We've been asked for a solar powered rowing boat kit with a little figure that really rows. The buyer supplies a big chain of science museum shops. They want 50,000 a year and reopen the price every January, so aim for about €6.50 ex works, boxed, without cells. Children of six and up build it at home with one small cross-head screwdriver: no glue, no soldering. We have our own moulding hall, toolroom and packing line, plus the usual outside firms for castings, pressings, turned and headed parts, springs, rubber, circuit boards, motors and print.

It has to row in a basin or paddling pool, with blades that go in, pull and come out again, and it has to row dry on a shop shelf too. It runs on sunlight, or at 3 V on ordinary household cells when it's cloudy. I'd like 20 to 45 strokes a minute on either. The sun may come from any side and stand only 30 degrees up. The panel must never charge the cells. Children should be able to set it to go straight or in circles.

The display case takes 320 by 320 mm, 130 mm high, with the oars working. Keep it under 200 g, cells and all, with at least 10 mm of side above the water. It's sold under EN 71, EN 62115 and ASTM F963: the cells sit behind something that needs a tool, its screw stays with it, and it holds against a 67 N pull. And somebody will grab an oar while it's running. Nothing should break when they do.

---

### What the stroke asks for

The blade must travel round a loop: down, aft, up, forward. A simple to-and-fro sweep would undo each stroke with the next.

The water asks for little. At 38 strokes a minute a blade of about 880 mm² moves at 0.12 m/s, so the push is ½ × 1000 × 0.12² × 0.00088 × 1.2, under 0.01 N. I size for 0.1 N on each blade. The hard load is a child's hand on an oar.

The case sets the proportions. A 260 mm hull with its rudder straight measures 282 mm. Oars that reach 99 mm from pivots 86 mm apart span 284 mm when square to the boat.

### One crankshaft for two oars and a rower

A motor for each oar would double the motor and its gearing, and the oars would drift out of step. One motor turns one crankshaft across the boat, with a 9.5 mm crank at each end. That choice serves the price most.

Each crank carries a long side link, whose forward end slides on a fixed guide pin. An eye on the link, 18 mm above its line, follows a flat oval 19 mm long and about 10 mm high. The oar's handle runs through the eye. The oar rocks on a pin in a rowlock, which swivels in an ear of the hull. That gives 46° of sweep and 26° of lift. The blade's middle drops to about 8 mm under water on the pull, and its lower edge clears the surface by about 13 mm on the return.

The rower needs no drive. His hands slide on the same handles and his legs snap over the guide pins, so the oars rock him. His arms are rigid, because a jointed elbow would fold instead of moving the trunk.

### From 2,700 rpm to a rowing pace

A flat 3 V motor, 24.4 mm across, turns at 2,700 rpm unloaded and stalls at 1.5 mN m. Spur pairs of 10 and 34 teeth would need four stages to reach 68:1. A single-start worm on 20 teeth and one such pair do it in two: 20 × 3.4 = 68. The motor then lies along the boat in a narrow gearbox.

I estimate 40% efficiency, so the rated 0.3 mN m gives 0.3 × 68 × 0.4 = 8 mN m at the cranks. The 0.1 N on both blades asks for 2 × 0.1 × 73.5/23.9 × 9.5 = 5.8 mN m. Ordinary rowing, mostly friction, should take about 2. The motor then makes some 2,570 rpm on the cells, or 38 strokes a minute, and 25 on a 2 V panel.

Acetal runs against nylon in both meshes. The 2.5 mm steel crankshaft turns in plain holes in the gearbox shells. Loads this small don't repay bought bearings.

### When a child grabs an oar

The worm can't be driven backwards, so a child who forces an oar pushes against locked gears. Two spring bars in the output gear therefore click over a 12-tooth star on the shaft. I set the slip at about 55 mN m, above the 41 that the stalled motor can give.

At mid-stroke that puts 55/9.5 = 5.8 N on a handle, or 5.8 × 23.9/99 = 1.4 N at the blade's tip. The 3 mm handle sees 5.8 × 9.9/2.65 = 22 MPa where it starts to thicken, about half of what ABS would bear. At a crank's dead point the link has no lever on the shaft, so the clutch can't help. Even 30° away from it, slipping takes twice the force on the handle, which is about all that ABS would bear.

So the oars are moulded in TPU, a tough elastomer that bends and springs back, in a grade of 55 Shore D with a stiffness of about 150 MPa. The tapered handle bends like an even rod of 3.8 mm. If a child pushes the blade through its whole sweep while a dead point holds the eye, the handle gives by the eye's 19 mm. That takes about 3 × 150 × 10.2 × 19/23.9³ = 6.4 N, little more than the clutch allows at mid-stroke, so link and rowlock should be spared too. The handle's skin stretches by 6.4 × 9.9/2.65/150 = 16%, and TPU breaks only at several times its length.

Rowing hardly bends it: 0.1 N on the blade puts 0.31 N on the handle, which gives by 0.9 mm. The longer part outboard gives more, so the blade's middle would trail by some 9 mm in all. The water's real push is under a tenth of that 0.1 N, which leaves less than 1 mm. TPU is dearer than ABS, though the two oars weigh under 6 g, and it drags more in the eyes. Trials must show that it still rows at pace, and that it spares link and rowlock at the dead points.

### Sun, cells and never both

At 2 V the stalled motor draws 0.12 A. A 46 × 47.5 mm panel gives 0.13 A in full sun, so it can start the motor from rest.

Flat on the deck, such a panel would be in the way of the oar handles, which reach within 13 mm of the centreline. It would also catch only half of a sun 30° up. So it stands on a post that turns 90° each way, with a ball on top. The tray leans about 30° toward any edge, which brings the catch to sin 60° = 87%.

Two AAA cells weigh 23 g. Two AA cells weigh about 46 g, which would bring the boat to 201 g. The AAA cells lie in line, in a trough 14.4 mm wide that passes between the rower's legs. Side by side they would need 24 mm of the 25.2 mm there.

A changeover switch with a centre-off position connects the motor to the panel or to the cells. The two sources are never joined. A resettable 0.25 A fuse at the minus contact passes the 0.18 A of a stall and guards the leads.

The cells' leads run aft along the frame and up through a slit eye beside the post, clear of the port crank. The panel's pair has a loop of slack to starboard. Both end in two-pin plugs, so nobody solders at home.

### A cover a child can't pull off

The cover slides 3.5 mm under a bridge and four lugs, and an M2 screw locks it into a brass insert. The screw's waisted shank leaves its thread trapped under the cover's tower when undone.

If four hooks share 67 N, each takes 17 N. Its 3.2 × 1.4 mm leg, 3 mm off the load's line, sees about 25 MPa, a little over half of what ABS would bear. That leaves out the notch at the hook's inner corner, which is drawn sharp and needs a radius before release.

### Afloat and on the shelf

The hull is one ABS moulding with 1.5 mm walls and no hole below the rim. The cells lie at about the waterline, which keeps their weight low. At 170 g afloat I expect about 20 mm of draught from 32 mm of depth.

On the shelf the blades' tips dip below the keel, so a boat set straight on the table would row against it. A four-legged stand lifts the keel 20 mm and leaves about 15 mm under the blades. The rudder is gripped by two springy jaws on the transom, swings 38° each way and stays where it's put.

### What 50,000 a year pays for

At this volume every plastic piece is injection moulded. ABS serves for hull, frame, shells, links and figure: it's stiff, takes tapping screws and snaps, and shrinks little. Acetal and nylon go only where things rub or spring, and TPU only into the oars.

Guide pins and cell trough are moulded in one with the frame. The crankshaft is headed from wire, with its flats formed in the same run. The contacts are stamped. Eleven of the thirteen tapping screws are alike.

### Our line first, then the kitchen table

We solder the board, contacts and leads, and press the worm and clutch hub on their shafts. The frame's hook is shut in between the gearbox shells, so gearbox and frame become one drive unit. The cranks go on last; a single flat on each shaft end lets them on in phase only.

The child hooks the links over the guide pins and screws them to the cranks, then screws the drive unit into the hull. Rowlocks, rudder and cells follow. The figure is snapped on, each handle passes through hand and link, and the oar is pinned. Post and panel come last. Cells, panel and figure come off again without opening the gearbox.

### Against the brief

- **Case, 320 × 320 × 130 mm:** met, at 282 long, 284 wide and 112 high.
- **Under 200 g:** met by estimate, at 178 g with cells and stand.
- **3 V on cells:** met, by two of 1.5 V in series.
- **20 to 45 strokes a minute:** 38 on cells and 25 in full sun by calculation; to be tested.
- **Sun from any side, 30° up:** aiming met, at 87% of full catch; the stroke rate there is to be tested. Toward a corner the tray leans only 22°, so the post has to be turned.
- **Rows in water, 10 mm of side:** about 12 mm expected amidships and 10 at the stern, which sits a little lower; both to be tested afloat. The stern has nothing to spare, so its trim must first be worked out from weighed parts, and the hull's rim raised if it falls short. A capsize would wet the gearbox, which isn't sealed. That stays open: the shells need seals along their seam and at switch, plugs, shaft and the frame's hook, unless the buyer tells us that the boat needn't survive a dip.
- **Rows on a shelf:** met, on the stand, with about 15 mm under the blades.
- **Straight or circles:** rudder fitted; the turn is to be tested.
- **Cells never charged:** met by the switch.
- **Tool and captive screw:** met. **67 N pull:** to be tested.
- **EN 71, EN 62115, ASTM F963 as a whole:** to be tested.
- **One screwdriver, no glue or solder:** met, given our pre-assembly. Whether six-year-olds can build it is to be tested with them.
- **Grabbed oar:** by calculation the clutch slips or the oar bends before the handle breaks. The strength of link and rowlock, and the fatigue of the clutch's bars, have still to be worked out. All to be tested, above all within 30° of the crank's dead points.
- **€6.50:** not costed; bought parts, moulding, assembly and box have to be priced before we quote. The single motor, undriven rower, plain bearings and shared screws serve it.
- **50,000 a year:** the processes suit it.

design.py (build123d, millimetres) builds the pieces and their assembly, and ends with product, the parts list, where each made piece names the folder of its shop programs. Its other words: bodies: what moves as one, the first standing still; joins: how the copies of a body hold; joints: a tree, each at 0 in the pose drawn; holds_by: the pair that keeps a setting, or hand, or load; flexible: thin and springy; stops: copies that meet at the end of a range; loops: pins that close a linkage; couples: gears, screws, belts and cables; cables: drawn only; order: each copy with the way it comes from, and how far; show: about six seconds of the product at work; set: formed after fitting; along: threaded on before the wire is fixed; yearly: how many are made in a year; spec: the ratings, loads, sizes and flows of such a product; turn: leaves its place by turning; drives: what moves each axis; tools: tool points with their payload. Part 1 of 2:

FILE: design.py
"""Dual-power solar rowboat kit with a rowing figure. X points to the bow, Y to port; the stand is on z = 0."""
from functools import cache
from itertools import accumulate
from math import acos, asin, atan2, cos, degrees, dist, hypot, pi, radians, sin, tan

from build123d import *


# Mouldings and fits
WALL = 1.5
RIB = 1.1
DRAFT = 1
RIB_DRAFT = 0.6
PLAY = 0.2  # running fit, on the diameter
PRESS, KNURL_PRESS = 0.08, 0.05  # on the diameter; a knurl stands another 0.15 proud of its shaft, and is not drawn
GRIP = 0.15  # by which a springy jaw or latch is drawn into what it holds
BARB, SLIT = 0.35, 1  # the ledge of a snap, and the slit that lets it spring
LEAD = 0.3  # lead-in chamfer
BOSS_D, PILOT_D, CLEAR_D, SEAT_D = 5, 1.7, 2.5, 4.7  # for ST 2.2 tapping screws
PILOT_DEPTH, SCREW_SEAT = 6, 1.8
SCREW_D, SCREW_HEAD_D, SCREW_HEAD_H = 2.2, 4.2, 1.8
SHORT_SCREW, LONG_SCREW = 6.5, 9.5

# Hull
HULL_LENGTH = 260
RIM_Z, KEEL_Z = 52, 20
HULL_PLAN = [(0, 29), (40, 32), (80, 34.8), (120, 37.2), (160, 38.4), (195, 37.4), (218, 33.6), (236, 26.6), (249, 17), (257, 7.5), (HULL_LENGTH, 0)]
TRANSOM_CROWN = 2
TRANSOM_RAKE, STEM_RAKE, FLARE = 0.12, 0.42, 0.0056  # for each mm below the rim; the flare as a share of the beam
DEADRISE, BOW_DEADRISE, CHINE_R = 0.48, 0.69, 2.3
BOW_X, FOREFOOT_X, FOREFOOT_RUN, FOREFOOT_RISE = 165, 200, 54, 21
LIP, LIP_DEPTH, BOW_LIP_DEPTH, BAND_X = 1.3, 1.6, 5, 135
OAR_X, OAR_Y = 123.5, 43
EAR_R, EAR_T, EAR_ROOT = 5, 2, 27
SADDLE_XS, SADDLE_W, HORN_W, HORN_H = (52, 79, 112), 26, 3, 3.5  # cross ribs under the drive unit; the last cradles the trough
DECK_Z = 31  # underside of the drive unit

# Stand
FOOT_XS, FOOT_Y = (69, 144), 18
FOOT_D, FOOT_H, LEG_D = 13.5, 11, 9
WEB_T, WEB_W, WEB_FORK, WEB_ARM = 2.4, 13, 18, 8

# Rudder
RUDDER_X, RUDDER_TURN, RUDDER_SWING = -7.5, -35, 38
STOCK_D, STOCK_COLLAR_D = 3.6, 5.2
CLIP_H, CLIP_T, CLIP_BORE, CLIP_MOUTH, CLIP_NOSE = 8, 1.25, 3.35, 2.8, 2.2  # two straight jaws that spring from the transom
STOP_T, STOP_H, STOP_REACH, STOP_RIB = 2, 4, 7.2, (4.9, 12)  # a tongue on the stock swings between two ribs of the transom
TILLER_H, TILLER_L, TILLER_BEND, TILLER_D = 10.5, 13, 3.5, 3
RUDDER_DROP, RUDDER_W, RUDDER_H, RUDDER_T = 16, 17, 15, 1.6

# Motor: flat can of the 300 size, shaft along X
MOTOR_D, MOTOR_L, MOTOR_BOSS_D, MOTOR_BOSS_L, MOTOR_SHAFT_D, MOTOR_SHAFT_L = 24.4, 12.3, 6.2, 1.7, 2, 10.5
MOTOR_X, MOTOR_Z, ARMATURE_D = 55.9, 56.5, 17
OUTLET_X, OUTLET_L, OUTLET_W, OUTLET_H = 45.9, 2.4, 5, 0.9  # the block where its leads leave, which keys it

# Gears: a worm and one spur stage, 68:1
MODULE, PRESSURE_ANGLE, BACKLASH, MESH_GAP = 0.5, 20, 0.08, 0.1
WORM_D, WORM_L = 5, 8
WHEEL_TEETH, PINION_TEETH, OUTPUT_TEETH, PINION_SHIFT = 20, 10, 34, 0.4
OUTPUT_SHIFT = MESH_GAP / MODULE - PINION_SHIFT  # fills the gap, so that the teeth overlap with all play taken up
WHEEL_W, PINION_END, OUTPUT_Y, OUTPUT_W = 2.4, 4.6, 1.7, 2.6
IDLER_PIN_D, IDLER_PIN_L, IDLER_PIN_Y = 2, 12, -5.3
SHAFT_D, SHAFT_L, BEARING_D = 2.5, 36, 2.75
TIP_D, TIP_FLAT, TIP_L, CRANK_SEAT_L = 2.3, 0.65, 5, 1.5  # one flat on each tip, in one plane
GEAR_SEAT_D, GEAR_SEAT_L = 2.8, 6
# Slip clutch: two spring bars in the output gear click over a star on the shaft, at about 55 mN m either way
STAR_D, STAR_TEETH, STAR_DEPTH, STAR_LAND, CLUTCH_FLANGE_D = 5.4, 12, 0.35, 0.3, 9
BAR_Y, BAR_T, BAR_ROOM_D, NOSE_BITE = 3, 0.8, 13, 0.28
IDLER_X, CRANK_Z = 62.3, 46.5
IDLER_Z = MOTOR_Z - (WORM_D + MODULE * WHEEL_TEETH) / 2 - MESH_GAP
SPUR_CENTRES = MODULE * (PINION_TEETH + OUTPUT_TEETH) / 2 + MESH_GAP
MESH_SLOPE = degrees(asin((CRANK_Z - IDLER_Z) / SPUR_CENTRES))
CRANK_X = IDLER_X + SPUR_CENTRES * cos(radians(MESH_SLOPE))
RATIO = WHEEL_TEETH * OUTPUT_TEETH / PINION_TEETH

# Gearbox
BOX_X0, BOX_X1, BOX_TOP, BOX_HALF, BOX_R = 47, 84, 71, 8, 3
POD_X0, POD_X1, POD_H, POD_HALF, POD_R, POD_BLEND = 41, 57.9, 30, 14.8, 3.6, 1.2
CRADLE_XS, CRADLE_ZS, BULKHEAD_ZS = (47, 52.5), (42.7, 65), (52.4, 60.6)
BOX_SCREWS, BOX_PEG = [(61.6, 64), (79.8, 35.1), (54, 37.6)], (78, 58.8)
LUG_X, LUG_Y, LUG_Z, LUG_W, LUG_REACH = 61, 11, 34, 7, 13.3

# Switch board
BOARD_X0, BOARD_L, BOARD_W, BOARD_T, BOARD_Z = 65.3, 16.9, 12.4, 1, 64
PAD_X, PAD_Y = 67, 3.6
SWITCH_X, SWITCH_SIZE, SWITCH_PITCH, SWITCH_THROW, KNOB, KNOB_H = 72.6, (3.7, 8.6, 3.5), 2.5, 1.5, 1.6, 5
SOCKET_X, SOCKET_Y, SOCKET_SIZE, SOCKET_PITCH = 78.4, 3.05, (4.5, 5.9, 6), 2  # JST PH, two pins
PLUG_SIZE, PLUG_Z, PLUG_FLANGE = (3.2, 4.8, 6.8), 1.2, (4.5, 5.8, 1.2)
BOARD_TOP = BOARD_Z + BOARD_T

# Cranks and side links
THROW, CRANK_D, CRANK_T, CRANK_Y, CRANK_HUB_L, CRANK_BOSS_L = 9.5, 6, 2.2, 19.5, 8, 5.8
PIN_D, PIN_HEAD_D, PIN_HEAD_T, PIN_SINK = 4.4, 6.8, 1.2, 0.6  # crank pins and guide pins
LINK_Y, LINK_T, LINK_WEB, LINK_W, LINK_RIM, LINK_GAP = 21, 2.4, 1.3, 7.8, 1.2, 0.3
EYE, EYE_R = (46.4, 18), 4.6
KEYHOLE_X, SLOT_END = 89, 113.2
BRACKET = [(4, 3.5), (27, 8.5), (43.5, 21.4), (50.9, 18.8), (52.6, 9), (60, 3.5)]
WINDOW = [(33, 4.4), (47.4, 4.4), (45.2, 11.4)]
THROAT_D, THROAT_LAND, THROAT_FLARE = 4.2, 0.6, 38  # the eyes in which a handle slides and swings
GUIDE_X, GUIDE_Z, GUIDE_GROOVE = 176, 43.5, (1.2, 4.4, 1.6)

# Frame with the trough for two AAA cells (IEC R03, 10.5 x 44.5 at most)
TROUGH_X0, TROUGH_X1, TROUGH_HALF = 96.5, 200.5, 7.2
BAY_X0, BAY_X1, BAY_HALF = 98, 101.5, 4.4
CELL_D, CELL_L, CELL_Z, NUB_D, NUB_L = 10.3, 44.3, 39.8, 3.7, 1.2
CELL_RIB_XS = (114, 146, 160, 192)
FRAME_SCREW_XS, LOCATOR_H = (122, 184), 1.8  # a ring under each screw drops over its boss in the hull
GRIP_X, GRIP_L, GRIP_DEPTH = 143, 15, 4.5
LEAD_NOTCH_X, LEAD_NOTCH_W, LEAD_NOTCH_Z = 107.4, 2, 34.4
COVER_H, COVER_SCREW_X, COVER_SLIDE = 3.4, 203, 3.5  # the cover slides aft under a bridge and four lugs, and a captive screw locks it
CATCH_XS, CATCH_L, CATCH_H, CATCH_T, CATCH_LEG, CATCH_TOE = (GRIP_X - 10, GRIP_X + 10), 2.4, 1.6, 1.4, 3.6, 2.5
CAPTIVE_D, CAPTIVE_L, CAPTIVE_THREAD_L, CAPTIVE_NECK_D, CAPTIVE_HEAD = 2, 8, 3.2, 1.4, (4, 1.6)  # M2
TOWER_H, TOWER_ROOF, TOWER_HOLE_D = 4.6, 1.2, 1.6  # the screw is wound once through the roof's M2 tapping hole; undone, its thread hangs under that roof
INSERT_D, INSERT_L = 3, 4
TONGUE_W, TONGUE_H, TONGUE_HOOK = 2.4, 4, 2.6  # a hook of the frame that is shut in between the gearbox's shells
CONTACT_T, CONTACT_W, CONTACT_H, CONTACT_R, CONTACT_SLOT, TAG_Y, TAG_Z = 0.4, 10.6, 10.6, 0.8, 0.6, 3.7, 35.2
TAIL_W, TAIL_L, TAIL_R = 3, 1.5, 0.4  # a contact's tail passes through the floor and is bent over under it
FUSE_X, FUSE_Z, FUSE_D, FUSE_T, FUSE_PITCH, FUSE_WIRE = 99.6, 37, 7.4, 2.8, 5.1, 0.5  # in the bay
SPRING_D, SPRING_WIRE, SPRING_FREE = 6, 0.5, 11
LEAD_EYE, LEAD_EYE_Y = (4, 2.8), 8  # takes the cells' leads through a slit, and keeps them off the crank
FLOOR_Z = DECK_Z + WALL
ROOM_X0, ROOM_X1 = BAY_X1 + WALL, TROUGH_X1 - WALL
CONTACT_XS = (ROOM_X0 + 0.2, ROOM_X1 - 0.2 - CONTACT_T)
CELL_X = CONTACT_XS[1] - 2 * CELL_L
TAIL_Z = DECK_Z - 0.05 - CONTACT_T
SPRING_L = CELL_X - CONTACT_XS[0] - CONTACT_T

# Panel on its post
POST_X, POST_D, SPIGOT_D, POST_SEAT_Z, POST_TOP, POST_SOCKET_D = 91, 11, 9, 51, 72, 13
SPIGOT_L, SPIGOT_PLAY, LATCH_W, LATCH_L, LATCH_H, STUD_FLAT = 16.5, 0.15, 3, 7.5, 1.8, 2.3
POST_SWING, POST_LUG_W, POST_LUG_H, POST_LUG_R = 90, 2.4, 4, 5.2  # a lug runs in half of the socket's mouth, so that the leads can't wind up
STUD_D, STUD_L, NECK_D, BALL_D, BALL_Z, BALL_CORE_D = 5.4, 5, 4.2, 9, 82.5, 4
TRUNNION_D, TRUNNION_REACH, TRUNNION_SLOT = 2.2, 6, 3.3  # they let the tray tip every way on the ball, but not spin
# The corners of the cup meet the stud's plate at 31 degrees toward an edge of the tray, and at 22 toward a corner.
# So the tray stays above links, oars and hands through the whole stroke, however the post is turned.
PLATE_D, PLATE_DROP, CUP_W, CUP_R, CUP_WRAP = 14, 5.1, 12.4, 1.9, 2.3
JAW_W, JAW_T, JAW_Y = 7, 1.9, 3.9
STUD_Z = BALL_Z - PLATE_DROP - WALL - 0.1
POST_CORE_D, POST_FLOOR_Z = SPIGOT_D - 2 * RIB - 0.2, STUD_Z - STUD_L - WALL
PANEL, PANEL_STRIPS, PANEL_MARGIN = (46, 47.5, 2.4), 5, 2.5
TRAY_Z, TRAY_T, TRAY_RIM, TRAY_R = 5, 1.3, 1.1, 1.8
HOOK_W, HOOK_REACH, HOOK_T, HOOK_SLOT_L = 7, 0.7, 1.1, 24
POCKET = (PANEL[0] + 2 * PLAY, PANEL[1] + 2 * PLAY, PANEL[2] + PLAY)
PANEL_PADS, PAD_WINDOW = [(-16, 1.5), (-16, -1.5)], (6, 8)
POST_TURN, PANEL_POSE = -14.5, (18, 11)  # tilted to starboard, leant forward

# Oars
PIVOT_H = 7.2
HANDLE_D, HANDLE_L, HANDLE_TAPER, LOOM_D, LOOM_TIP_D, HUB_D, HUB_W = 3, 30, 14, 4.4, 3.6, 6, 4.4
OAR_REACH, BLADE_L, BLADE_W, BLADE_TIP_W, BLADE_T, SPINE_L = 99, 51, 22, 13, 1.6, 18
CHEEK_T, ROWLOCK_L, ROWLOCK_BASE, SWIVEL_D, SWIVEL_GAP = 1.8, 6, 3, 4.6, 0.3
OAR_PIN_D, OAR_PIN_HEAD_D, OAR_PIN_NOSE, OAR_PIN_SLIT_L = 3, 4.4, 1.3, 7.8
COLLAR_D, COLLAR_H, COLLAR_SINK, COLLAR_FLOOR = 8, 3.4, 0.5, 1.3

# Figure; heights run up the spine from the guide pins
TORSO_ROWS = [(0, 11, 16, 42.5), (8, 10.9, 16, 42.4), (14, 10.5, 16.6, 41.8), (18.5, 9.6, 18.8, 40.6), (21.6, 8.1, 22.4, 39.2), (23.3, 6.5, 25, 38)]  # y, half depth, bottom, top
TORSO_WALL, SHOULDER_Z = 1.4, 31.5
LEG_Y, LEG_T, LEG_W, LEG_TOP, LEG_END, FORK_MOUTH = 14, 2.8, 12.4, 21, -3.6, 2.8
PEG_Y, PEG_Z, PEG_D, PEG_L = 8, 27, 2.4, 4  # two pegs, and between them a screw that the vest's sticker covers
NECK_W, NECK_Z, NECK_SEAT, WAIST_W = 7, 43, 3, 4.4
HEAD_Z, HEAD_W, HEAD_H, HEAD_T = 57.5, 22, 22.5, 4
ARM_Y, ARM_T, ARM_WEB, ARM_RIM, ARM_REACH, ELBOW = 25.2, 3, 1.4, 1.2, 58, (25.4, 8.8)
SHOULDER_R, ELBOW_HALF, WRIST_HALF, HAND_R, RING_H = 6.5, 5, 4.3, 5.3, 0.6
AXLE_D, AXLE_GROOVE_D, AXLE_HEAD_D, AXLE_RIB_Y, AXLE_END_Y = 4.4, 3.2, 7.4, 17, 15.5

LEAD_D = 0.9

X, Y, Z = Vector(1, 0, 0), Vector(0, 1, 0), Vector(0, 0, 1)
UPRIGHT = (Align.CENTER, Align.CENTER, Align.MIN)


# Features that many mouldings share

def boss(at, way, d, length, draft=DRAFT, mode=Mode.ADD):
    """A round boss or cored hole, d across at its root and narrowing along way."""
    with Locations(Plane(at, z_dir=way)):
        if draft:
            Cone(d / 2, d / 2 - length * tan(radians(draft)), length, align=UPRIGHT, mode=mode)
        else:
            Cylinder(d / 2, length, align=UPRIGHT, mode=mode)


def bore(at, way, d, depth, draft=0):
    """A cored hole with a lead-in at its mouth."""
    boss(at, way, d, depth, draft, Mode.SUBTRACT)
    boss(at, way, d + 2 * LEAD, LEAD, 45, Mode.SUBTRACT)


def pilot(at, way, depth=PILOT_DEPTH):
    """A cored hole in which a tapping screw cuts its own thread."""
    bore(at, way, PILOT_D + 0.06, depth, RIB_DRAFT)


def pad(at, way, length, width, height, draft=RIB_DRAFT, corner=0, mode=Mode.ADD, along=X):
    """A rib, block or pocket, length x width at its root and narrowing along way."""
    with BuildSketch(Plane(at, x_dir=along, z_dir=way)) as root:
        RectangleRounded(length, width, corner) if corner else Rectangle(length, width)
    return extrude(root.sketch, amount=height, taper=draft, mode=mode)


def lathe(profile, at=(0, 0, 0), way=Z, mode=Mode.ADD):
    """A round feature from its profile of (diameter, height) pairs along way."""
    seat = Plane(at, z_dir=way)
    with BuildSketch(Plane(seat.origin, x_dir=seat.x_dir, z_dir=-seat.y_dir)) as half:
        Polygon((0, profile[0][1]), *[(d / 2, h) for d, h in profile], (0, profile[-1][1]), align=None)
    revolve(half.sketch, Axis(at, way), mode=mode)


def throat(at, thickness):
    """A hole that flares to both sides, so that an oar's handle can swing in it."""
    mouth = THROAT_D + (thickness - THROAT_LAND) * tan(radians(THROAT_FLARE))
    lathe([(mouth, -thickness / 2), (THROAT_D, -THROAT_LAND / 2), (THROAT_D, THROAT_LAND / 2), (mouth, thickness / 2)], at, mode=Mode.SUBTRACT)


# Hull, stand and rudder

def hull_outline(z, inset, flared=True):
    """The hull's plan at height z, drawn in from the edge of the rim by inset."""
    drop = RIM_Z - z if flared else 0
    plan = [(x, -y) for x, y in HULL_PLAN] + HULL_PLAN[-2::-1]
    steps = [0, *accumulate(map(dist, plan, plan[1:]))]
    stern, bow = drop * TRANSOM_RAKE, HULL_LENGTH - drop * STEM_RAKE
    points = [Vector(stern + x * (bow - stern) / HULL_LENGTH, y * (1 - drop * FLARE)) for x, y in plan]
    side = Edge.make_spline(points, parameters=steps)
    points = [p + side.tangent_at(p).rotate(Axis.Z, 90) * inset for p in points]
    for end in (0, -1):
        points[end] = Vector(stern + inset, points[end].Y)
    with BuildSketch(Plane.XY.offset(z)) as outline:
        with BuildLine():
            add(Edge.make_spline(points, parameters=steps))
            ThreePointArc(points[-1], (stern + inset - TRANSOM_CROWN, 0), points[0])
        make_face()
    return outline.sketch


def bottom_section(x, wall):
    """The V of the bottom at x, or of the floor that lies wall inside it."""
    forefoot = max(x - FOREFOOT_X, 0) / FOREFOOT_RUN
    rise = DEADRISE + (BOW_DEADRISE - DEADRISE) * (max(x - BOW_X, 0) / (HULL_LENGTH - BOW_X - 30)) ** 2
    keel = KEEL_Z + FOREFOOT_RISE * forefoot ** 4 + wall * hypot(1, rise, 4 * FOREFOOT_RISE * forefoot ** 3 / FOREFOOT_RUN)
    with BuildSketch(Plane.YZ.offset(x)) as section:
        Polygon((0, keel), (OAR_Y, keel + OAR_Y * rise), (OAR_Y, 3 * RIM_Z), (-OAR_Y, 3 * RIM_Z), (-OAR_Y, keel + OAR_Y * rise), align=None)
    return section.sketch


@cache
def hull_body(wall):
    """The flared sides cut by the V bottom: the outside, or the room that lies wall inside it."""
    with BuildPart() as body:
        extrude(bottom_section(BOW_X, wall), amount=-BOW_X - 10)
        loft([bottom_section(x, wall) for x in range(BOW_X, HULL_LENGTH + 10, 10)])
        loft([hull_outline(z, LIP + 1.04 * wall) for z in (KEEL_Z - 2, RIM_Z + wall)], ruled=True, mode=Mode.INTERSECT)
        fillet([e for e in edges() if e.center().Z < RIM_Z - 1 and abs(e.center().X - BOW_X) > 1], CHINE_R - wall)
    return body.part


def rim_band(wall):
    """The lip round the rim, which deepens to a band at the bow, or the room inside it."""
    aft, fore = RIM_Z - LIP_DEPTH + wall, RIM_Z - BOW_LIP_DEPTH + wall
    with BuildPart() as band:
        loft([hull_outline(RIM_Z - 6, wall + 0.2, False), hull_outline(RIM_Z + wall, wall, False)], ruled=True)
        with BuildSketch(Plane.XZ):
            edge = [(BAND_X - 20, RIM_Z + 0.5)] if wall else [(-10, aft), (BAND_X, aft)]
            Polygon(*edge, (HULL_LENGTH + 5, fore), (HULL_LENGTH + 5, RIM_Z + 5), (edge[0][0], RIM_Z + 5), align=None)
        extrude(amount=OAR_Y, both=True, mode=Mode.INTERSECT)
    return band.part


def floor_height(y):
    return KEEL_Z + abs(y) * DEADRISE + WALL * hypot(1, DEADRISE)


@cache
def make_hull():
    with BuildPart() as fittings:  # bosses and ribs on the floor
        for x, y, top in HULL_BOSSES:
            boss((x, y, top), -Z, BOSS_D, top - KEEL_Z, -RIB_DRAFT)
        for x in SADDLE_XS:
            with BuildSketch(Plane.YZ.offset(x)):
                Polygon((-SADDLE_W / 2 - 6, KEEL_Z), (SADDLE_W / 2 + 6, KEEL_Z), (SADDLE_W / 2 - 5, DECK_Z), (5 - SADDLE_W / 2, DECK_Z), align=None)
            blank = extrude(amount=RIB, both=True, mode=Mode.PRIVATE)
            add(blank & pad((x, 0, KEEL_Z), Z, RIB + 0.1, 2 * SADDLE_W, DECK_Z - KEEL_Z + 1, mode=Mode.PRIVATE))
        pad((LUG_X, 0, DECK_Z - 3), -Z, RIB - 0.1, 2 * LUG_Y, DECK_Z - 3 - KEEL_Z, -RIB_DRAFT)
        with BuildSketch(Plane.YZ.offset(SADDLE_XS[-1])):  # two horns lead the trough in
            inner, top = TROUGH_HALF + PLAY, DECK_Z + HORN_H
            Polygon((inner - 0.2, KEEL_Z), (inner + HORN_W + 1, KEEL_Z), (inner + HORN_W, top), (inner + 1, top), (inner, top - 1.5), align=None)
            mirror(about=Plane.YZ)
        blank = extrude(amount=RIB, both=True, mode=Mode.PRIVATE)
        add(blank & pad((SADDLE_XS[-1], 0, KEEL_Z), Z, RIB + 0.1, 2 * SADDLE_W, top - KEEL_Z + 1, mode=Mode.PRIVATE))
        for x, y, top in HULL_BOSSES:
            pilot((x, y, top), -Z, min(top - floor_height(y) + 0.2, 8))
    with BuildPart() as hull:
        add(hull_body(0))
        add(rim_band(0))
        with BuildSketch(Plane.XY.offset(RIM_Z)):  # ears for the rowlocks
            Polygon((OAR_X - EAR_ROOT / 2 - 2, OAR_Y - 8), (OAR_X + EAR_ROOT / 2 + 2, OAR_Y - 8), (OAR_X + 3.4, OAR_Y + 3.6), (OAR_X - 3.4, OAR_Y + 3.6), align=None)
            with Locations((OAR_X, OAR_Y)):
                Circle(EAR_R)
            mirror(about=Plane.XZ)
        extrude(amount=-EAR_T)
        root, nose = WALL, RUDDER_X - CLIP_NOSE
        for side in (1, -1):  # the rudder's jaws and its stop ribs
            pad(((root + nose) / 2, side * (CLIP_MOUTH + CLIP_T) / 2, RIM_Z), -Z, root - nose, CLIP_T, CLIP_H)
            swing = side * RUDDER_SWING
            middle = Vector(sum(STOP_RIB) / 2, side * ((STOP_T + WALL) / 2 - 0.08)).rotate(Axis.Z, swing)
            pad(middle + (RUDDER_X, 0, RIM_Z), -Z, STOP_RIB[1] - STOP_RIB[0], WALL, CLIP_H + STOP_H + PLAY, along=X.rotate(Axis.Z, swing))
        back = RUDDER_X + (STOCK_D + PLAY) / 2
        pad((back / 2, 0, RIM_Z), -Z, -back, CLIP_MOUTH - 2 * SLIT, LIP_DEPTH, 0)  # the stock can't be pushed on between the jaws
        add(hull_body(WALL) - fittings.part, mode=Mode.SUBTRACT)
        add(rim_band(WALL), mode=Mode.SUBTRACT)
        for side in (1, -1):
            bore((OAR_X, side * OAR_Y, RIM_Z), -Z, SWIVEL_D + PLAY, EAR_T)
        boss((RUDDER_X, 0, RIM_Z), -Z, CLIP_BORE, CLIP_H, 0, Mode.SUBTRACT)
        with BuildSketch(Plane.XY.offset(RIM_Z)):  # the mouth leads the stock in
            Polygon((nose, CLIP_MOUTH / 2 + 0.5), (nose + 1, CLIP_MOUTH / 2 - 0.1), (nose + 1, 0.1 - CLIP_MOUTH / 2), (nose, -CLIP_MOUTH / 2 - 0.5), align=None)
        extrude(amount=-CLIP_H, mode=Mode.SUBTRACT)
    return hull.part


HULL_BOSSES = [*[(x, 0, DECK_Z) for x in FRAME_SCREW_XS], *[(LUG_X, side * LUG_Y, LUG_Z) for side in (1, -1)]]
FEET = [(x, side * FOOT_Y) for x in FOOT_XS for side in (1, -1)]


@cache
def make_stand():
    web_z = FOOT_H - WEB_T
    with BuildPart() as stand:
        with BuildSketch(Plane.XY.offset(web_z)):  # a bone-shaped web ties the four feet
            aft, middle = FOOT_XS[0], sum(FOOT_XS) / 2
            quarter = [(middle, WEB_W / 2), (aft + WEB_FORK, WEB_W / 2), (aft + 2, FOOT_Y + 3), (aft - 1, FOOT_Y - 4), (aft + WEB_ARM / 2 + 1, WEB_W / 2), (aft + WEB_ARM / 2 + 1, 0), (middle, 0)]
            Polygon(*quarter, align=None)
            mirror(about=Plane.XZ)
            mirror(about=Plane.YZ.offset(middle))
        extrude(amount=WEB_T)
        for x, y in FEET:
            boss((x, y, web_z), -Z, FOOT_D, web_z)
            boss((x, y, web_z), Z, FOOT_D, WEB_T)
            boss((x, y, FOOT_H), Z, LEG_D, RIM_Z / 2)
        extrude(bottom_section(0, 0), amount=BOW_X, mode=Mode.SUBTRACT)  # the legs end on the V of the hull
        with BuildPart(mode=Mode.SUBTRACT):  # cored from below
            for x, y in FEET:
                boss((x, y, 0), Z, FOOT_D - 2 * WALL - 0.3, FOOT_H - WALL)
                boss((x, y, FOOT_H - WALL), Z, LEG_D - 2 * WALL, RIM_Z / 2)
            extrude(bottom_section(0, -WALL), amount=BOW_X, mode=Mode.SUBTRACT)
    return stand.part


@cache
def make_rudder():
    """Lies in XZ; the origin is on the stock, level with the rim."""
    knee = TILLER_H - TILLER_BEND
    with BuildPart() as rudder:
        lathe([(STOCK_D, -RUDDER_DROP - 1), (STOCK_D, knee)])
        with BuildSketch(Plane.XY.offset(knee)):
            Circle(STOCK_D / 2)
        revolve(axis=Axis((TILLER_BEND, 0, knee), Y), revolution_arc=90)
        lathe([(STOCK_D, TILLER_BEND), (TILLER_D, TILLER_L - 0.7), (TILLER_D - 1.2, TILLER_L)], (0, 0, TILLER_H), X)
        for z in (PLAY, -CLIP_H - PLAY - RIB):  # collars above and below the clip
            boss((0, 0, z), Z, STOCK_COLLAR_D, RIB, 0)
        pad((STOP_REACH / 2, 0, -CLIP_H - PLAY), -Z, STOP_REACH, STOP_T, STOP_H, 0)
        blade_x = STOCK_D / 2 + 1.2 - RUDDER_W / 2
        with BuildSketch(Plane.XZ):
            with Locations((blade_x, -RUDDER_DROP - RUDDER_H / 2)):
                Rectangle(RUDDER_W, RUDDER_H)
            fillet(vertices().group_by(Axis.Y)[0], 2)
        extrude(amount=RUDDER_T / 2, both=True)
        pad((blade_x, 0, -RUDDER_DROP), -Z, RUDDER_W + 1, RUDDER_T + 1, RIB + 0.2, 0, 1)  # bead along the blade's top
    return rudder.part


# Gearbox

def gearbox_case(wall):
    """The starboard half of the case with its motor pod, or the room that lies wall inside it."""
    with BuildPart() as case:
        for x0, x1, z0, z1, half, corner, edge in ((BOX_X0, BOX_X1, DECK_Z, BOX_TOP, BOX_HALF, BOX_R, 2), (POD_X0, POD_X1, MOTOR_Z - POD_H / 2, MOTOR_Z + POD_H / 2, POD_HALF, POD_R + 0.6, POD_R)):
            block = pad(((x0 + x1) / 2, 0, (z0 + z1) / 2), -Y, x1 - x0 - 2 * wall, z1 - z0 - 2 * wall, half - wall, DRAFT, corner - wall, Mode.PRIVATE)
            add(block.fillet(edge - wall, block.faces().sort_by(Axis.Y)[0].edges()))
        if not wall:  # the pod blends into the body
            fillet([e for e in edges() if abs(e.center().Y + BOX_HALF) < 0.01 and abs(e.center().X - POD_X1) < 0.5], POD_BLEND)
    return case.part


def gearbox_shell(port):
    """A half of the gearbox, as it lies to starboard. The starboard half takes the threads."""
    inner = BOX_HALF - WALL
    with BuildPart() as ribs:
        for x in CRADLE_XS:  # cradle that clamps the motor
            pad((x, 0, sum(CRADLE_ZS) / 2), -Y, RIB, CRADLE_ZS[1] - CRADLE_ZS[0], POD_HALF, -RIB_DRAFT)
        boss((MOTOR_X, 0, MOTOR_Z), -X, MOTOR_D - PRESS, MOTOR_L, 0, Mode.SUBTRACT)
        pad((OUTLET_X - 0.6, -OUTLET_W / 2 - 0.05, MOTOR_Z + MOTOR_D / 2 + 1), -Y, RIB, 2.2, POD_HALF, -RIB_DRAFT)
        pad((MOTOR_X + 0.8, 0, sum(BULKHEAD_ZS) / 2), -Y, 1.3, BULKHEAD_ZS[1] - BULKHEAD_ZS[0], POD_HALF, -RIB_DRAFT)
        boss((MOTOR_X - 1, 0, MOTOR_Z), X, MOTOR_BOSS_D + 0.1, 4, 0, Mode.SUBTRACT)
        for z in (BOARD_Z - 0.1 - RIB / 2, BOARD_TOP + 0.1 + RIB / 2):  # groove for the board
            pad((SWITCH_X - 1.5, 1.1 - inner, z), -Y, 7, RIB, 2, 0)
        pad((SOCKET_X, 1.1 - inner, BOARD_Z - 0.1 - RIB / 2), -Y, SOCKET_SIZE[0], RIB, 2, 0)
        thrust, stop = (OUTPUT_Y + OUTPUT_W + 2 * PLAY, PINION_END + PLAY) if port else (GEAR_SEAT_L / 2 + PLAY, WHEEL_W / 2 + PLAY)
        if port:  # a ring keeps the output gear on its star
            boss((CRANK_X, PLAY - thrust, CRANK_Z), -Y, CLUTCH_FLANGE_D + 2, BOX_HALF - thrust, -DRAFT)
            boss((CRANK_X, PLAY - thrust, CRANK_Z), -Y, CLUTCH_FLANGE_D, BOX_HALF - thrust, DRAFT, Mode.SUBTRACT)
        boss((CRANK_X, -thrust, CRANK_Z), -Y, BEARING_D + 2 * RIB + 0.2, BOX_HALF - thrust, -DRAFT)
        boss((IDLER_X, -stop, IDLER_Z), -Y, IDLER_PIN_D + 2 * RIB + 0.2, BOX_HALF - stop, -DRAFT)
        for x, z in BOX_SCREWS:
            boss((x, 0, z), -Y, SEAT_D + 2 * RIB - 0.2 if port else BOSS_D, BOX_HALF, -RIB_DRAFT)
        x, z = BOX_SCREWS[1]
        pad((x + BOSS_D / 2 - 0.6, 0, z - BOSS_D / 2 + 0.6), -Y, BOSS_D + 0.4, BOSS_D + 0.4, BOX_HALF, -RIB_DRAFT)  # ties that boss into its corner
        boss((BOX_PEG[0], 0, BOX_PEG[1]), -Y, PEG_D + (0.6 if port else 2 * RIB), BOX_HALF, -RIB_DRAFT)
    with BuildPart() as shell:
        add(gearbox_case(0))
        add(gearbox_case(WALL) - ribs.part, mode=Mode.SUBTRACT)
        pad((LUG_X, 1 - BOX_HALF, LUG_Z + WALL / 2), -Y, LUG_W, WALL + 0.05, LUG_REACH + 1 - BOX_HALF)  # slotted foot
        boss((LUG_X, -LUG_Y, LUG_Z - 1), Z, CLEAR_D, WALL + 2, 0, Mode.SUBTRACT)
        pad((LUG_X, -LUG_Y, LUG_Z), -Y, CLEAR_D, 2 * BOSS_D, BOSS_D, -DRAFT, mode=Mode.SUBTRACT)
        bore((CRANK_X, -thrust, CRANK_Z), -Y, BEARING_D, BOX_HALF)
        reach = IDLER_PIN_Y + IDLER_PIN_L + 0.1 if port else -IDLER_PIN_Y
        bore((IDLER_X, -stop, IDLER_Z), -Y, IDLER_PIN_D + 0.05, reach - stop)
        for x, z in BOX_SCREWS:
            if port:
                boss((x, 0, z), -Y, CLEAR_D, BOX_HALF, 0, Mode.SUBTRACT)
                boss((x, -SCREW_SEAT, z), -Y, SEAT_D - 0.1, BOX_HALF, -RIB_DRAFT, Mode.SUBTRACT)
            else:
                pilot((x, 0, z), -Y)
        if port:  # a peg locates the halves
            lathe([(PEG_D, 0), (PEG_D - 0.08, PEG_L - LEAD), (PEG_D - 2 * LEAD, PEG_L)], (BOX_PEG[0], 0, BOX_PEG[1]), Y)
        else:
            bore((BOX_PEG[0], 0, BOX_PEG[1]), -Y, PEG_D + 0.1, inner, RIB_DRAFT)
        for opening in gearbox_openings():
            add(opening, mode=Mode.SUBTRACT)
    return shell.part


def gearbox_openings():
    """Notches in the rims of both halves: for the switch's knob, the two plugs and the frame's tongue."""
    roof = BOX_TOP - WALL / 2
    with BuildPart():
        return [pad((SWITCH_X, 0, roof), -Y, KNOB + 0.6, 2 * WALL, KNOB / 2 + SWITCH_THROW + 0.3, DRAFT, mode=Mode.PRIVATE),
                pad((SOCKET_X, 0, roof), -Y, SOCKET_SIZE[0] + 0.7, 2 * WALL, SOCKET_Y + SOCKET_SIZE[1] / 2 + 0.2, DRAFT, mode=Mode.PRIVATE),
                pad((BOX_X1 - WALL / 2, 0, GUIDE_Z - TONGUE_H / 2), -Y, 2 * WALL, TONGUE_H + PLAY, (TONGUE_W + PLAY) / 2, DRAFT, mode=Mode.PRIVATE)]


@cache
def make_starboard_shell():
    return gearbox_shell(False)


@cache
def make_port_shell():
    return mirror(gearbox_shell(True), Plane.XZ)


def gear_outline(teeth, shift=0, turn=0):
    """Involute teeth; the first points along the angle turn."""
    pitch = MODULE * teeth / 2
    base, root, tip = pitch * cos(radians(PRESSURE_ANGLE)), pitch - MODULE * (1.25 - shift), pitch + MODULE * (1 + min(shift, 0.25))
    involute = lambda r: tan(acos(base / r)) - acos(base / r)
    half = (MODULE * (pi / 2 + 2 * shift * tan(radians(PRESSURE_ANGLE))) - BACKLASH / 2) / (2 * pitch) + involute(pitch)
    start = max(base + 0.01, root)
    flank = [(r, half - involute(r)) for r in (start + (tip - start) * k / 4 for k in range(5))]
    at = lambda r, a: (r * cos(a), r * sin(a))
    with BuildSketch() as outline:
        with BuildLine():
            for k in range(teeth):
                mid, step = radians(turn) + 2 * pi * k / teeth, 2 * pi / teeth
                for hand in (-1, 1):
                    Spline([at(r, mid + hand * a) for r, a in flank])
                    if start > root:
                        Line(at(root, mid + hand * flank[0][1]), at(start, mid + hand * flank[0][1]))
                ThreePointArc(at(tip, mid - flank[-1][1]), at(tip, mid), at(tip, mid + flank[-1][1]))
                ThreePointArc(at(root, mid + flank[0][1]), at(root, mid + step / 2), at(root, mid + step - flank[0][1]))
        make_face()
    return outline.sketch


@cache
def make_worm():
    """Single start, right-handed; at z = 0 the groove lies toward +X."""
    lead, slope = pi * MODULE, tan(radians(PRESSURE_ANGLE))
    pitch, root, tip = WORM_D / 2, WORM_D / 2 - 1.2 * MODULE, WORM_D / 2 + MODULE
    gap = lambda r: lead / 4 + BACKLASH / 2 + (r - pitch) * slope
    with BuildPart() as groove:
        with BuildSketch(Plane.XZ):
            Polygon((root, -gap(root)), (tip + 0.1, -gap(tip + 0.1)), (tip + 0.1, gap(tip + 0.1)), (root, gap(root)), align=None)
        sweep(path=Edge.make_helix(lead, lead, pitch), is_frenet=True)
    with BuildPart() as worm:
        lathe([(2 * root - 0.2, -WORM_L / 2), (2 * tip, 0.7 - WORM_L / 2), (2 * tip, WORM_L / 2 - 0.7), (2 * root - 0.2, WORM_L / 2)])
        worm.part = worm.part.rotate(Axis.Z, 40)
        for k in range(-3, 3):
            add(Pos(0, 0, k * lead) * groove.part, mode=Mode.SUBTRACT)
        bore((0, 0, -WORM_L / 2), Z, MOTOR_SHAFT_D - KNURL_PRESS, WORM_L)
    return worm.part


@cache
def make_idler_gear():
    """The worm wheel, whose straight teeth take the worm's lead in their backlash, and its pinion; Z points to starboard."""
    with BuildPart() as idler:
        extrude(gear_outline(WHEEL_TEETH, turn=90), amount=WHEEL_W / 2, both=True)
        extrude(gear_outline(PINION_TEETH, PINION_SHIFT, MESH_SLOPE), amount=PINION_END, dir=-Z)
        bore((0, 0, WHEEL_W / 2), -Z, IDLER_PIN_D + 0.1, WHEEL_W + PINION_END)
    return idler.part


def star_outline():
    """Shallow teeth with flanks of 35 degrees; a gap lies on Y."""
    tip, root, step = STAR_D / 2, STAR_D / 2 - STAR_DEPTH, 360 / STAR_TEETH
    land = degrees(STAR_LAND / STAR_D)
    with BuildSketch() as star:
        Polygon(*[Vector(0, r).rotate(Axis.Z, k * step + a) for k in range(STAR_TEETH) for r, a in ((root, 0), (tip, step / 2 - land), (tip, step / 2 + land))], align=None)
    return star.sketch


@cache
def make_output_gear():
    """Two pads centre it on the clutch hub's star, and the noses of two spring bars drive that; Z points to starboard."""
    nose = STAR_D / 2 - NOSE_BITE
    with BuildSketch() as windows:
        Circle(BAR_ROOM_D / 2)
        Rectangle(BAR_ROOM_D, 2 * (BAR_Y - RIB), mode=Mode.SUBTRACT)
        Circle(STAR_D / 2 + 0.05)
        for side in (1, -1):
            with Locations((0, side * (BAR_Y + BAR_T / 2))):
                Rectangle(BAR_ROOM_D, BAR_T, mode=Mode.SUBTRACT)
            with Locations(Rot(0, 0, 90 - 90 * side)):
                Polygon((-0.06, nose), (0.06, nose), (0.85, BAR_Y), (-0.85, BAR_Y), align=None, mode=Mode.SUBTRACT)
    with BuildPart() as gear:
        extrude(Pos(0, 0, -OUTPUT_Y) * gear_outline(OUTPUT_TEETH, OUTPUT_SHIFT, MESH_SLOPE + 180 + 180 / OUTPUT_TEETH), amount=OUTPUT_W, dir=-Z)
        extrude(windows.sketch, amount=BOX_HALF, dir=-Z, mode=Mode.SUBTRACT)
    return gear.part


@cache
def make_clutch_hub():
    """Pressed on the crankshaft's middle knurl; Z points to starboard."""
    flange, end = PLAY / 2 - OUTPUT_Y, -OUTPUT_Y - OUTPUT_W - PLAY
    with BuildPart() as hub:
        boss((0, 0, flange), Z, CLUTCH_FLANGE_D, RIB + 0.1)
        boss((0, 0, flange), Z, STAR_D, GEAR_SEAT_L / 2 - flange)
        with BuildPart():
            extrude(Pos(0, 0, flange) * star_outline(), amount=flange - end, dir=-Z)
            lathe([(STAR_D - 2 * LEAD + 0.1, end), (STAR_D + 0.1, end + LEAD), (STAR_D + 0.1, flange)], mode=Mode.INTERSECT)
        bore((0, 0, GEAR_SEAT_L / 2), -Z, GEAR_SEAT_D - KNURL_PRESS, GEAR_SEAT_L / 2 - end)
    return hub.part


TIP_Z = SHAFT_L / 2 - TIP_L
SHAFT_HALF = [(GEAR_SEAT_D, GEAR_SEAT_L / 2), (SHAFT_D, GEAR_SEAT_L / 2 + 0.4), (SHAFT_D, TIP_Z - 0.2), (TIP_D, TIP_Z), (TIP_D, SHAFT_L / 2 - LEAD), (TIP_D - 2 * LEAD, SHAFT_L / 2)]
SHAFT_PROFILE = [(d, -z) for d, z in SHAFT_HALF[::-1]] + SHAFT_HALF


@cache
def make_crankshaft():
    """Knurled under the clutch hub and behind both tips. A tip's flat is well in its crank before the knurl bites, so the cranks go on in phase only."""
    with BuildPart() as shaft:
        lathe(SHAFT_PROFILE)
        for way in (Z, -Z):
            pad(way * TIP_Z + X * (TIP_FLAT + TIP_D / 2), way, TIP_D, SHAFT_D, TIP_L, 0, mode=Mode.SUBTRACT)
    return shaft.part


@cache
def make_crank():
    """The outer face is z = 0, and the pin stands at +X."""
    with BuildPart() as crank:
        with BuildSketch():
            SlotCenterPoint((THROW / 2, 0), (THROW, 0), CRANK_D + 0.6)
        extrude(amount=-CRANK_T, taper=DRAFT)
        boss((0, 0, -1), -Z, CRANK_D, CRANK_HUB_L - 1)
        boss((THROW, 0, -1), -Z, BOSS_D + 0.4, CRANK_BOSS_L - 1)
        bore((0, 0, -CRANK_HUB_L), Z, SHAFT_D - KNURL_PRESS, CRANK_SEAT_L)
        with BuildSketch(Plane.XY.offset(CRANK_SEAT_L - CRANK_HUB_L)):  # the shaft's tip stops on the floor of this socket
            Circle(TIP_D / 2 + 0.03)
            with Locations((-TIP_FLAT - 0.03, 0)):
                Rectangle(TIP_D, SHAFT_D, align=(Align.MAX, Align.CENTER), mode=Mode.SUBTRACT)
        extrude(amount=TIP_L, mode=Mode.SUBTRACT)
        boss((0, 0, CRANK_SEAT_L - CRANK_HUB_L), Z, SHAFT_D - KNURL_PRESS, 2 * LEAD, 45, Mode.SUBTRACT)
        boss((THROW, 0, 0), -Z, PIN_D + 0.1, PIN_SINK, 0, Mode.SUBTRACT)
        pilot((THROW, 0, -PIN_SINK), -Z)
    return crank.part


BUSH_L = PIN_SINK + LINK_T + 2 * LINK_GAP


@cache
def make_crank_pin():
    """A flanged bush that a screw clamps to the crank; z = 0 is under its flange."""
    with BuildPart() as pin:
        lathe([(PIN_D - 0.3, -BUSH_L), (PIN_D, 0.15 - BUSH_L), (PIN_D, 0), (PIN_HEAD_D, 0), (PIN_HEAD_D - 0.1, PIN_HEAD_T)])
        boss((0, 0, PIN_HEAD_T), -Z, CLEAR_D - 0.1, BUSH_L + PIN_HEAD_T, 0, Mode.SUBTRACT)
    return pin.part


def bracket(inset):
    """The hollow-sided triangle that carries a link's eye."""
    aft = [(x + inset * 0.5, y - inset * 0.95) for x, y in BRACKET[:3]]
    fore = [(x - inset * 0.95, y - inset * 0.5) for x, y in BRACKET[3:]]
    with BuildSketch() as triangle:
        with BuildLine():
            ThreePointArc(*aft)
            Line(aft[-1], fore[0])
            ThreePointArc(*fore)
            Polyline(fore[-1], (fore[-1][0], 0), (aft[0][0], 0), aft[0])
        make_face()
    return triangle.sketch


@cache
def make_starboard_link():
    """From the crank pin at the origin to the guide slot along X; the flat side, +Z, faces out."""
    with BuildSketch() as outline:
        SlotCenterPoint((SLOT_END / 2, 0), (SLOT_END, 0), LINK_W)
        with Locations(EYE):
            Circle(EYE_R)
        with Locations((KEYHOLE_X, 0)):
            Circle(PIN_HEAD_D / 2 + 2)
        add(bracket(0))
    with BuildSketch(Plane.XY.offset(-LINK_T / 2)) as recess:
        Rectangle(KEYHOLE_X - PIN_HEAD_D, LINK_W - 2 * LINK_RIM, align=(Align.MIN, Align.CENTER))
        add(bracket(LINK_RIM))
        with Locations((0, 0), EYE):
            Circle(EYE_R + 0.2, mode=Mode.SUBTRACT)
    with BuildPart() as link:
        extrude(outline.sketch, amount=LINK_T / 2, both=True)
        extrude(recess.sketch, amount=LINK_T - LINK_WEB, dir=Z, mode=Mode.SUBTRACT)
        with BuildSketch():
            Polygon(*WINDOW, align=None)
            fillet(vertices(), 0.8)
            SlotCenterPoint(((KEYHOLE_X + SLOT_END) / 2, 0), (SLOT_END, 0), PIN_D + 0.3)
            with Locations((KEYHOLE_X, 0)):
                Circle((PIN_HEAD_D + 0.4) / 2)
        extrude(amount=LINK_T, both=True, mode=Mode.SUBTRACT)
        bore((0, 0, LINK_T / 2), -Z, PIN_D + PLAY, LINK_T)
        throat((*EYE, 0), LINK_T)
    return link.part


@cache
def make_port_link():
    return mirror(make_starboard_link(), Plane.XY)


# Frame, cells and board

def trough_notches():
    """Notches in the trough's walls: two to lift the cells by, one for the plus lead."""
    with BuildPart():
        grips = [pad((GRIP_X, side * (TROUGH_HALF - 0.5), GUIDE_Z), -Z, GRIP_L, 2 * WALL, GRIP_DEPTH, 3, mode=Mode.PRIVATE) for side in (1, -1)]
        return [*grips, pad((LEAD_NOTCH_X, TROUGH_HALF - 0.5, GUIDE_Z), -Z, LEAD_NOTCH_W + 0.4, 2 * WALL + 0.6, GUIDE_Z - LEAD_NOTCH_Z, DRAFT, mode=Mode.PRIVATE)]


def frame_bay():
    """The room under the bridge that holds down the cover's tab."""
    with BuildPart():
        return pad(((BAY_X0 + BAY_X1) / 2, 0, DECK_Z), Z, BAY_X1 - BAY_X0 + 0.4, 2 * BAY_HALF + 0.4, GUIDE_Z + WALL + PLAY - DECK_Z, DRAFT, mode=Mode.PRIVATE)

@cache
def make_frame():
    depth, link_in, link_out = GUIDE_Z - DECK_Z, LINK_Y - LINK_T / 2 - LINK_GAP, LINK_Y + LINK_T / 2 + LINK_GAP
    leg_out = LEG_Y + LEG_T / 2 + LINK_GAP
    with BuildPart() as frame:
        pad(((TROUGH_X0 + TROUGH_X1) / 2, 0, GUIDE_Z), -Z, TROUGH_X1 - TROUGH_X0, 2 * TROUGH_HALF, depth, DRAFT, 1.2)
        boss((POST_X, 0, GUIDE_Z), -Z, POST_SOCKET_D, depth)  # socket for the post
        boss((POST_X, 0, GUIDE_Z), Z, POST_SOCKET_D, POST_SEAT_Z - GUIDE_Z)
        pad((BOX_X1 + 0.1 + WALL / 2, 0, GUIDE_Z), -Z, WALL, TONGUE_W + 2, depth - BOX_R)  # the gearbox's front wall lies between this rib and the hook
        hook_x = BOX_X1 - WALL - 0.1 - (RIB + 0.1) / 2
        pad((BOX_X1 - 0.5, 0, GUIDE_Z), -Z, 2 * WALL, TONGUE_W, TONGUE_H)
        pad((hook_x, -TONGUE_HOOK / 2, GUIDE_Z), -Z, RIB + 0.1, TONGUE_W + TONGUE_HOOK, TONGUE_H)
        pad((POST_X, LEAD_EYE_Y - 0.5, GUIDE_Z), -Z, LEAD_EYE[0] + 2 * RIB, LEAD_EYE[1] + 2 * RIB + 1, WALL, 0, 1.2)
        pad((POST_X, LEAD_EYE_Y, GUIDE_Z), -Z, *LEAD_EYE, WALL, 0, 0.6, Mode.SUBTRACT)
        pad((POST_X, LEAD_EYE_Y + LEAD_EYE[1] / 2, GUIDE_Z), -Z, SLIT, LEAD_EYE[1], WALL, 0, mode=Mode.SUBTRACT)
        pad(((TROUGH_X0 + BAY_X1 - 0.4) / 2, 0, GUIDE_Z), Z, BAY_X1 - TROUGH_X0 - 0.4, 2 * BAY_HALF + 2 * WALL, COVER_H, DRAFT)  # bridge
        boss((COVER_SCREW_X, 0, GUIDE_Z), -Z, 2 * INSERT_D + 0.2, INSERT_L + 1 + WALL)
        pad((TROUGH_X1 + 0.5, 0, GUIDE_Z), -Z, 3, INSERT_D + 1, INSERT_L + 1 + WALL)
        for x in CATCH_XS:  # lugs for the cover's hooks
            pad((x, 0, GUIDE_Z), -Z, CATCH_L, 2 * (TROUGH_HALF + CATCH_T + 0.1), CATCH_H, 0)
        for x in FRAME_SCREW_XS:
            boss((x, 0, DECK_Z), -Z, BOSS_D + 2 * (PLAY + RIB) + 0.4, LOCATOR_H)
            bore((x, 0, DECK_Z - LOCATOR_H), Z, BOSS_D + 2 * PLAY, LOCATOR_H)
        for side in (1, -1):  # guide pins, with collars for leg and link, and a mushroom head
            lathe([(PIN_D, TROUGH_HALF - 1), (PIN_D, leg_out), (PIN_HEAD_D, leg_out), (PIN_HEAD_D, leg_out + PIN_HEAD_T), (PIN_D, leg_out + PIN_HEAD_T),
                   (PIN_D, link_in - PIN_HEAD_T), (PIN_HEAD_D, link_in - PIN_HEAD_T), (PIN_HEAD_D, link_in), (PIN_D, link_in), (PIN_D, link_out),
                   (PIN_HEAD_D, link_out), (PIN_HEAD_D, link_out + PIN_HEAD_T - LEAD), (PIN_HEAD_D - 2 * LEAD, link_out + PIN_HEAD_T)], (GUIDE_X, 0, GUIDE_Z), side * Y)
            pad((GUIDE_X, side * (TROUGH_HALF + 0.6 + GUIDE_GROOVE[1] / 2), GUIDE_Z + PIN_D / 2), -Z, *GUIDE_GROOVE, DRAFT, mode=Mode.SUBTRACT)
            with BuildSketch(Plane.YZ.offset(GUIDE_X)):
                Polygon((side * (TROUGH_HALF - 1), GUIDE_Z), (side * (TROUGH_HALF - 1), DECK_Z + 3), (side * (LEG_Y - 3), GUIDE_Z - 2.5), (side * (LEG_Y - 3), GUIDE_Z), align=None)
            blank = extrude(amount=WALL, both=True, mode=Mode.PRIVATE)
            add(blank & pad((GUIDE_X, 0, GUIDE_Z), -Z, WALL, 2 * LINK_Y, depth, mode=Mode.PRIVATE))
        pad(((ROOM_X0 + ROOM_X1) / 2, 0, GUIDE_Z), -Z, ROOM_X1 - ROOM_X0, 2 * (TROUGH_HALF - WALL), GUIDE_Z - FLOOR_Z, DRAFT, mode=Mode.SUBTRACT)
        pad((GUIDE_X, 0, GUIDE_Z), Z, 2 * PIN_D, 2 * TROUGH_HALF + 0.4, PIN_D, -DRAFT, mode=Mode.SUBTRACT)  # room for the cover
        for x in CELL_RIB_XS:
            add(pad((x, 0, FLOOR_Z), Z, RIB, 6, 3, mode=Mode.PRIVATE) - Pos(x, 0, CELL_Z + 0.15) * Cylinder(CELL_D / 2 + 0.15, 2 * RIB, rotation=(0, 90, 0), mode=Mode.PRIVATE))
        for x, inward in ((CONTACT_XS[0], 1), (CONTACT_XS[1] + CONTACT_T, -1)):  # two ribs hold each contact upright, and a slot takes its tail
            for side in (1, -1):
                pad((x + inward * (CONTACT_SLOT + RIB / 2), side * (CONTACT_W / 2 + 0.1), FLOOR_Z), Z, RIB, 2, TAG_Z - FLOOR_Z + 1.5)
            pad((x + inward * (CONTACT_SLOT - SLIT / 2), 0, DECK_Z), Z, SLIT, TAIL_W + 2 * PLAY, WALL, 0, mode=Mode.SUBTRACT)
        pad((CELL_X - 2.4, 0, FLOOR_Z), Z, RIB, 5, CELL_Z - SPRING_D / 2 - 0.5 - FLOOR_Z)  # stops the cells before their spring is solid
        for cutter in (*trough_notches(), frame_bay()):
            add(cutter, mode=Mode.SUBTRACT)
        bore((POST_X, 0, POST_SEAT_Z), -Z, SPIGOT_D + SPIGOT_PLAY, SPIGOT_L, RIB_DRAFT)
        boss((POST_X, 0, POST_SEAT_Z - SPIGOT_L), -Z, SPIGOT_D + 2 * (BARB + GRIP), depth, -RIB_DRAFT, Mode.SUBTRACT)
        with BuildPart(mode=Mode.SUBTRACT):  # the track of the post's lug, whose ends stop it
            boss((POST_X, 0, POST_SEAT_Z), -Z, 2 * POST_LUG_R + 0.3, POST_LUG_H + PLAY, RIB_DRAFT)
            pad((POST_X + (POST_SOCKET_D - POST_LUG_W) / 2, 0, POST_SEAT_Z), -Z, POST_SOCKET_D + 0.06, 2 * POST_SOCKET_D, POST_LUG_H + PLAY, mode=Mode.INTERSECT)
        boss((COVER_SCREW_X, 0, GUIDE_Z), -Z, INSERT_D, INSERT_L + 1, 0, Mode.SUBTRACT)
        for x in FRAME_SCREW_XS:
            boss((x, 0, DECK_Z), Z, CLEAR_D, WALL, 0, Mode.SUBTRACT)
    return frame.part


@cache
def make_cell_cover():
    """Its rim is z = 0."""
    aft = BAY_X1 - 0.1
    with BuildPart() as cover:
        lid = pad(((aft + TROUGH_X1) / 2, 0, 0), Z, TROUGH_X1 - aft, 2 * TROUGH_HALF, COVER_H, DRAFT, mode=Mode.PRIVATE)
        add(lid.fillet(COVER_H - 0.4, lid.faces().sort_by(Axis.Z)[-1].edges().filter_by(Axis.X)))
        room = pad(((ROOM_X0 + ROOM_X1) / 2, 0, 0), Z, ROOM_X1 - ROOM_X0 - 1.6, 2 * (TROUGH_HALF - WALL), COVER_H - WALL, DRAFT, mode=Mode.PRIVATE)
        add(room.fillet(COVER_H - WALL - 0.4, room.faces().sort_by(Axis.Z)[-1].edges().filter_by(Axis.X)), mode=Mode.SUBTRACT)
        with BuildSketch():  # a tab aft
            with Locations((BAY_X1 - 1, 0)):
                RectangleRounded(3.4, 2 * BAY_HALF - 0.6, 0.8)
        extrude(amount=WALL)
        for x in CATCH_XS:  # a hook on each side, whose toe slides aft under a lug of the frame
            heel, toe, instep = x + CATCH_L / 2 + PLAY, x - CATCH_L / 2, -CATCH_H - 0.15
            for side in (1, -1):
                y = side * (TROUGH_HALF + 0.15 + CATCH_T / 2)
                with BuildSketch(Plane.XZ.offset(-y)):
                    Polygon((heel, 0), (heel - 0.05, instep), (toe + 2 * LEAD, instep), (toe, instep - LEAD), (toe + 0.05, instep - CATCH_TOE), (heel + CATCH_LEG - 1, instep - CATCH_TOE), (heel + CATCH_LEG, 0), align=None)
                blank = extrude(amount=CATCH_T, both=True, mode=Mode.PRIVATE)
                add(blank & pad((x, y, 0), -Z, 4 * CATCH_LEG, CATCH_T, CATCH_H + 2 * CATCH_TOE, mode=Mode.PRIVATE))
                pad((heel + CATCH_LEG / 2, y - side * WALL / 2, 0), Z, CATCH_LEG, CATCH_T + WALL, WALL + 0.5, DRAFT)
        boss((COVER_SCREW_X, 0, 0), Z, BOSS_D + 0.4, TOWER_H)
        pad((TROUGH_X1, 0, 0), Z, 2, INSERT_D, COVER_H - 0.4)
        boss((COVER_SCREW_X, 0, 0), Z, CLEAR_D + 0.1, TOWER_H - TOWER_ROOF, RIB_DRAFT, Mode.SUBTRACT)
        bore((COVER_SCREW_X, 0, TOWER_H), -Z, TOWER_HOLE_D, TOWER_ROOF)
    return cover.part


TAG_HOLES, TAG_HOLE_D = [(side * TAG_Y, TAG_Z - FLOOR_Z - CONTACT_H / 2) for side in (1, -1)], 1


TAIL_DROP = FLOOR_Z - TAIL_Z - CONTACT_T - TAIL_R  # from the plate's lower edge to the bend


@cache
def make_contact():
    """The cells are on its +Z side, and its tail is bent away from them."""
    knee = -CONTACT_H / 2 - TAIL_DROP
    with BuildPart() as contact:
        with BuildSketch():
            RectangleRounded(CONTACT_W, CONTACT_H, CONTACT_R)
            Rectangle(TAIL_W, -knee, align=(Align.CENTER, Align.MAX))
            with Locations(TAG_HOLES):
                Circle(TAG_HOLE_D / 2, mode=Mode.SUBTRACT)
        extrude(amount=CONTACT_T)
        revolve(faces().sort_by(Axis.Y)[0], Axis((0, knee, -TAIL_R), X), 90)
        pad((0, knee - TAIL_R - CONTACT_T / 2, -TAIL_R), -Z, TAIL_W, CONTACT_T, TAIL_L, 0)
    return contact.part


@cache
def make_cell_spring():
    with BuildPart() as spring:
        Cylinder(SPRING_D / 2, SPRING_L, align=UPRIGHT)
        Cylinder(SPRING_D / 2 - SPRING_WIRE, SPRING_L, align=UPRIGHT, mode=Mode.SUBTRACT)
    return spring.part


@cache
def make_switch_board():
    """The origin is the middle of its after edge."""
    with BuildPart() as board:
        Box(BOARD_L, BOARD_W, BOARD_T, align=(Align.MIN, Align.CENTER, Align.MIN))
    return board.part


# Panel

@cache
def make_post():
    """Its shoulder is z = 0."""
    height, top, ledge = POST_TOP - POST_SEAT_Z, STUD_Z - POST_SEAT_Z, -SPIGOT_L - PLAY
    foot, waist = ledge - LATCH_H, SPIGOT_D + 2 * ledge * tan(radians(RIB_DRAFT))
    grip = waist + SPIGOT_PLAY + 2 * GRIP
    with BuildPart() as barbs:  # two latches catch under the frame's socket, and their pads rub in it to keep the turn
        lathe([(waist - LEAD, foot), (grip + 2 * BARB, ledge - 0.5), (grip + 2 * BARB, ledge), (grip, ledge), (grip, ledge + 1.2), (waist, ledge + 2)])
        pad((0, 0, foot), Z, LATCH_W, POST_D, LATCH_H + 2, 0, mode=Mode.INTERSECT)
    with BuildPart() as lug:
        lathe([(2 * (POST_LUG_R - LEAD), -POST_LUG_H), (2 * POST_LUG_R, LEAD - POST_LUG_H), (2 * POST_LUG_R, 0)])
        pad((POST_D / 2, 0, 0), -Z, POST_D / 2, POST_LUG_W, POST_LUG_H, 0, mode=Mode.INTERSECT)
    with BuildPart() as post:
        boss((0, 0, 0), Z, POST_D, height)
        fillet(faces().sort_by(Axis.Z)[-1].edges(), 1.2)
        boss((0, 0, height), Z, BALL_D, top - height)
        lathe([(waist - LEAD, foot), (waist, ledge), (SPIGOT_D, 0)])
        add(barbs.part)
        add(lug.part)
        for side in (1, -1):
            pad((side * (LATCH_W + SLIT) / 2, 0, foot), Z, SLIT, POST_D, LATCH_H + LATCH_L, 0, mode=Mode.SUBTRACT)
        boss((0, 0, foot), Z, POST_CORE_D, POST_FLOOR_Z - POST_SEAT_Z - foot, RIB_DRAFT, Mode.SUBTRACT)
        bore((0, 0, top), -Z, STUD_D + 0.1, STUD_L, RIB_DRAFT)
        pad((0, STUD_FLAT + 0.55, top - STUD_L), Z, STUD_D, 1, STUD_L - 1, 0)
        boss((0, 0, top - STUD_L), -Z, CLEAR_D, WALL, 0, Mode.SUBTRACT)
    return post.part
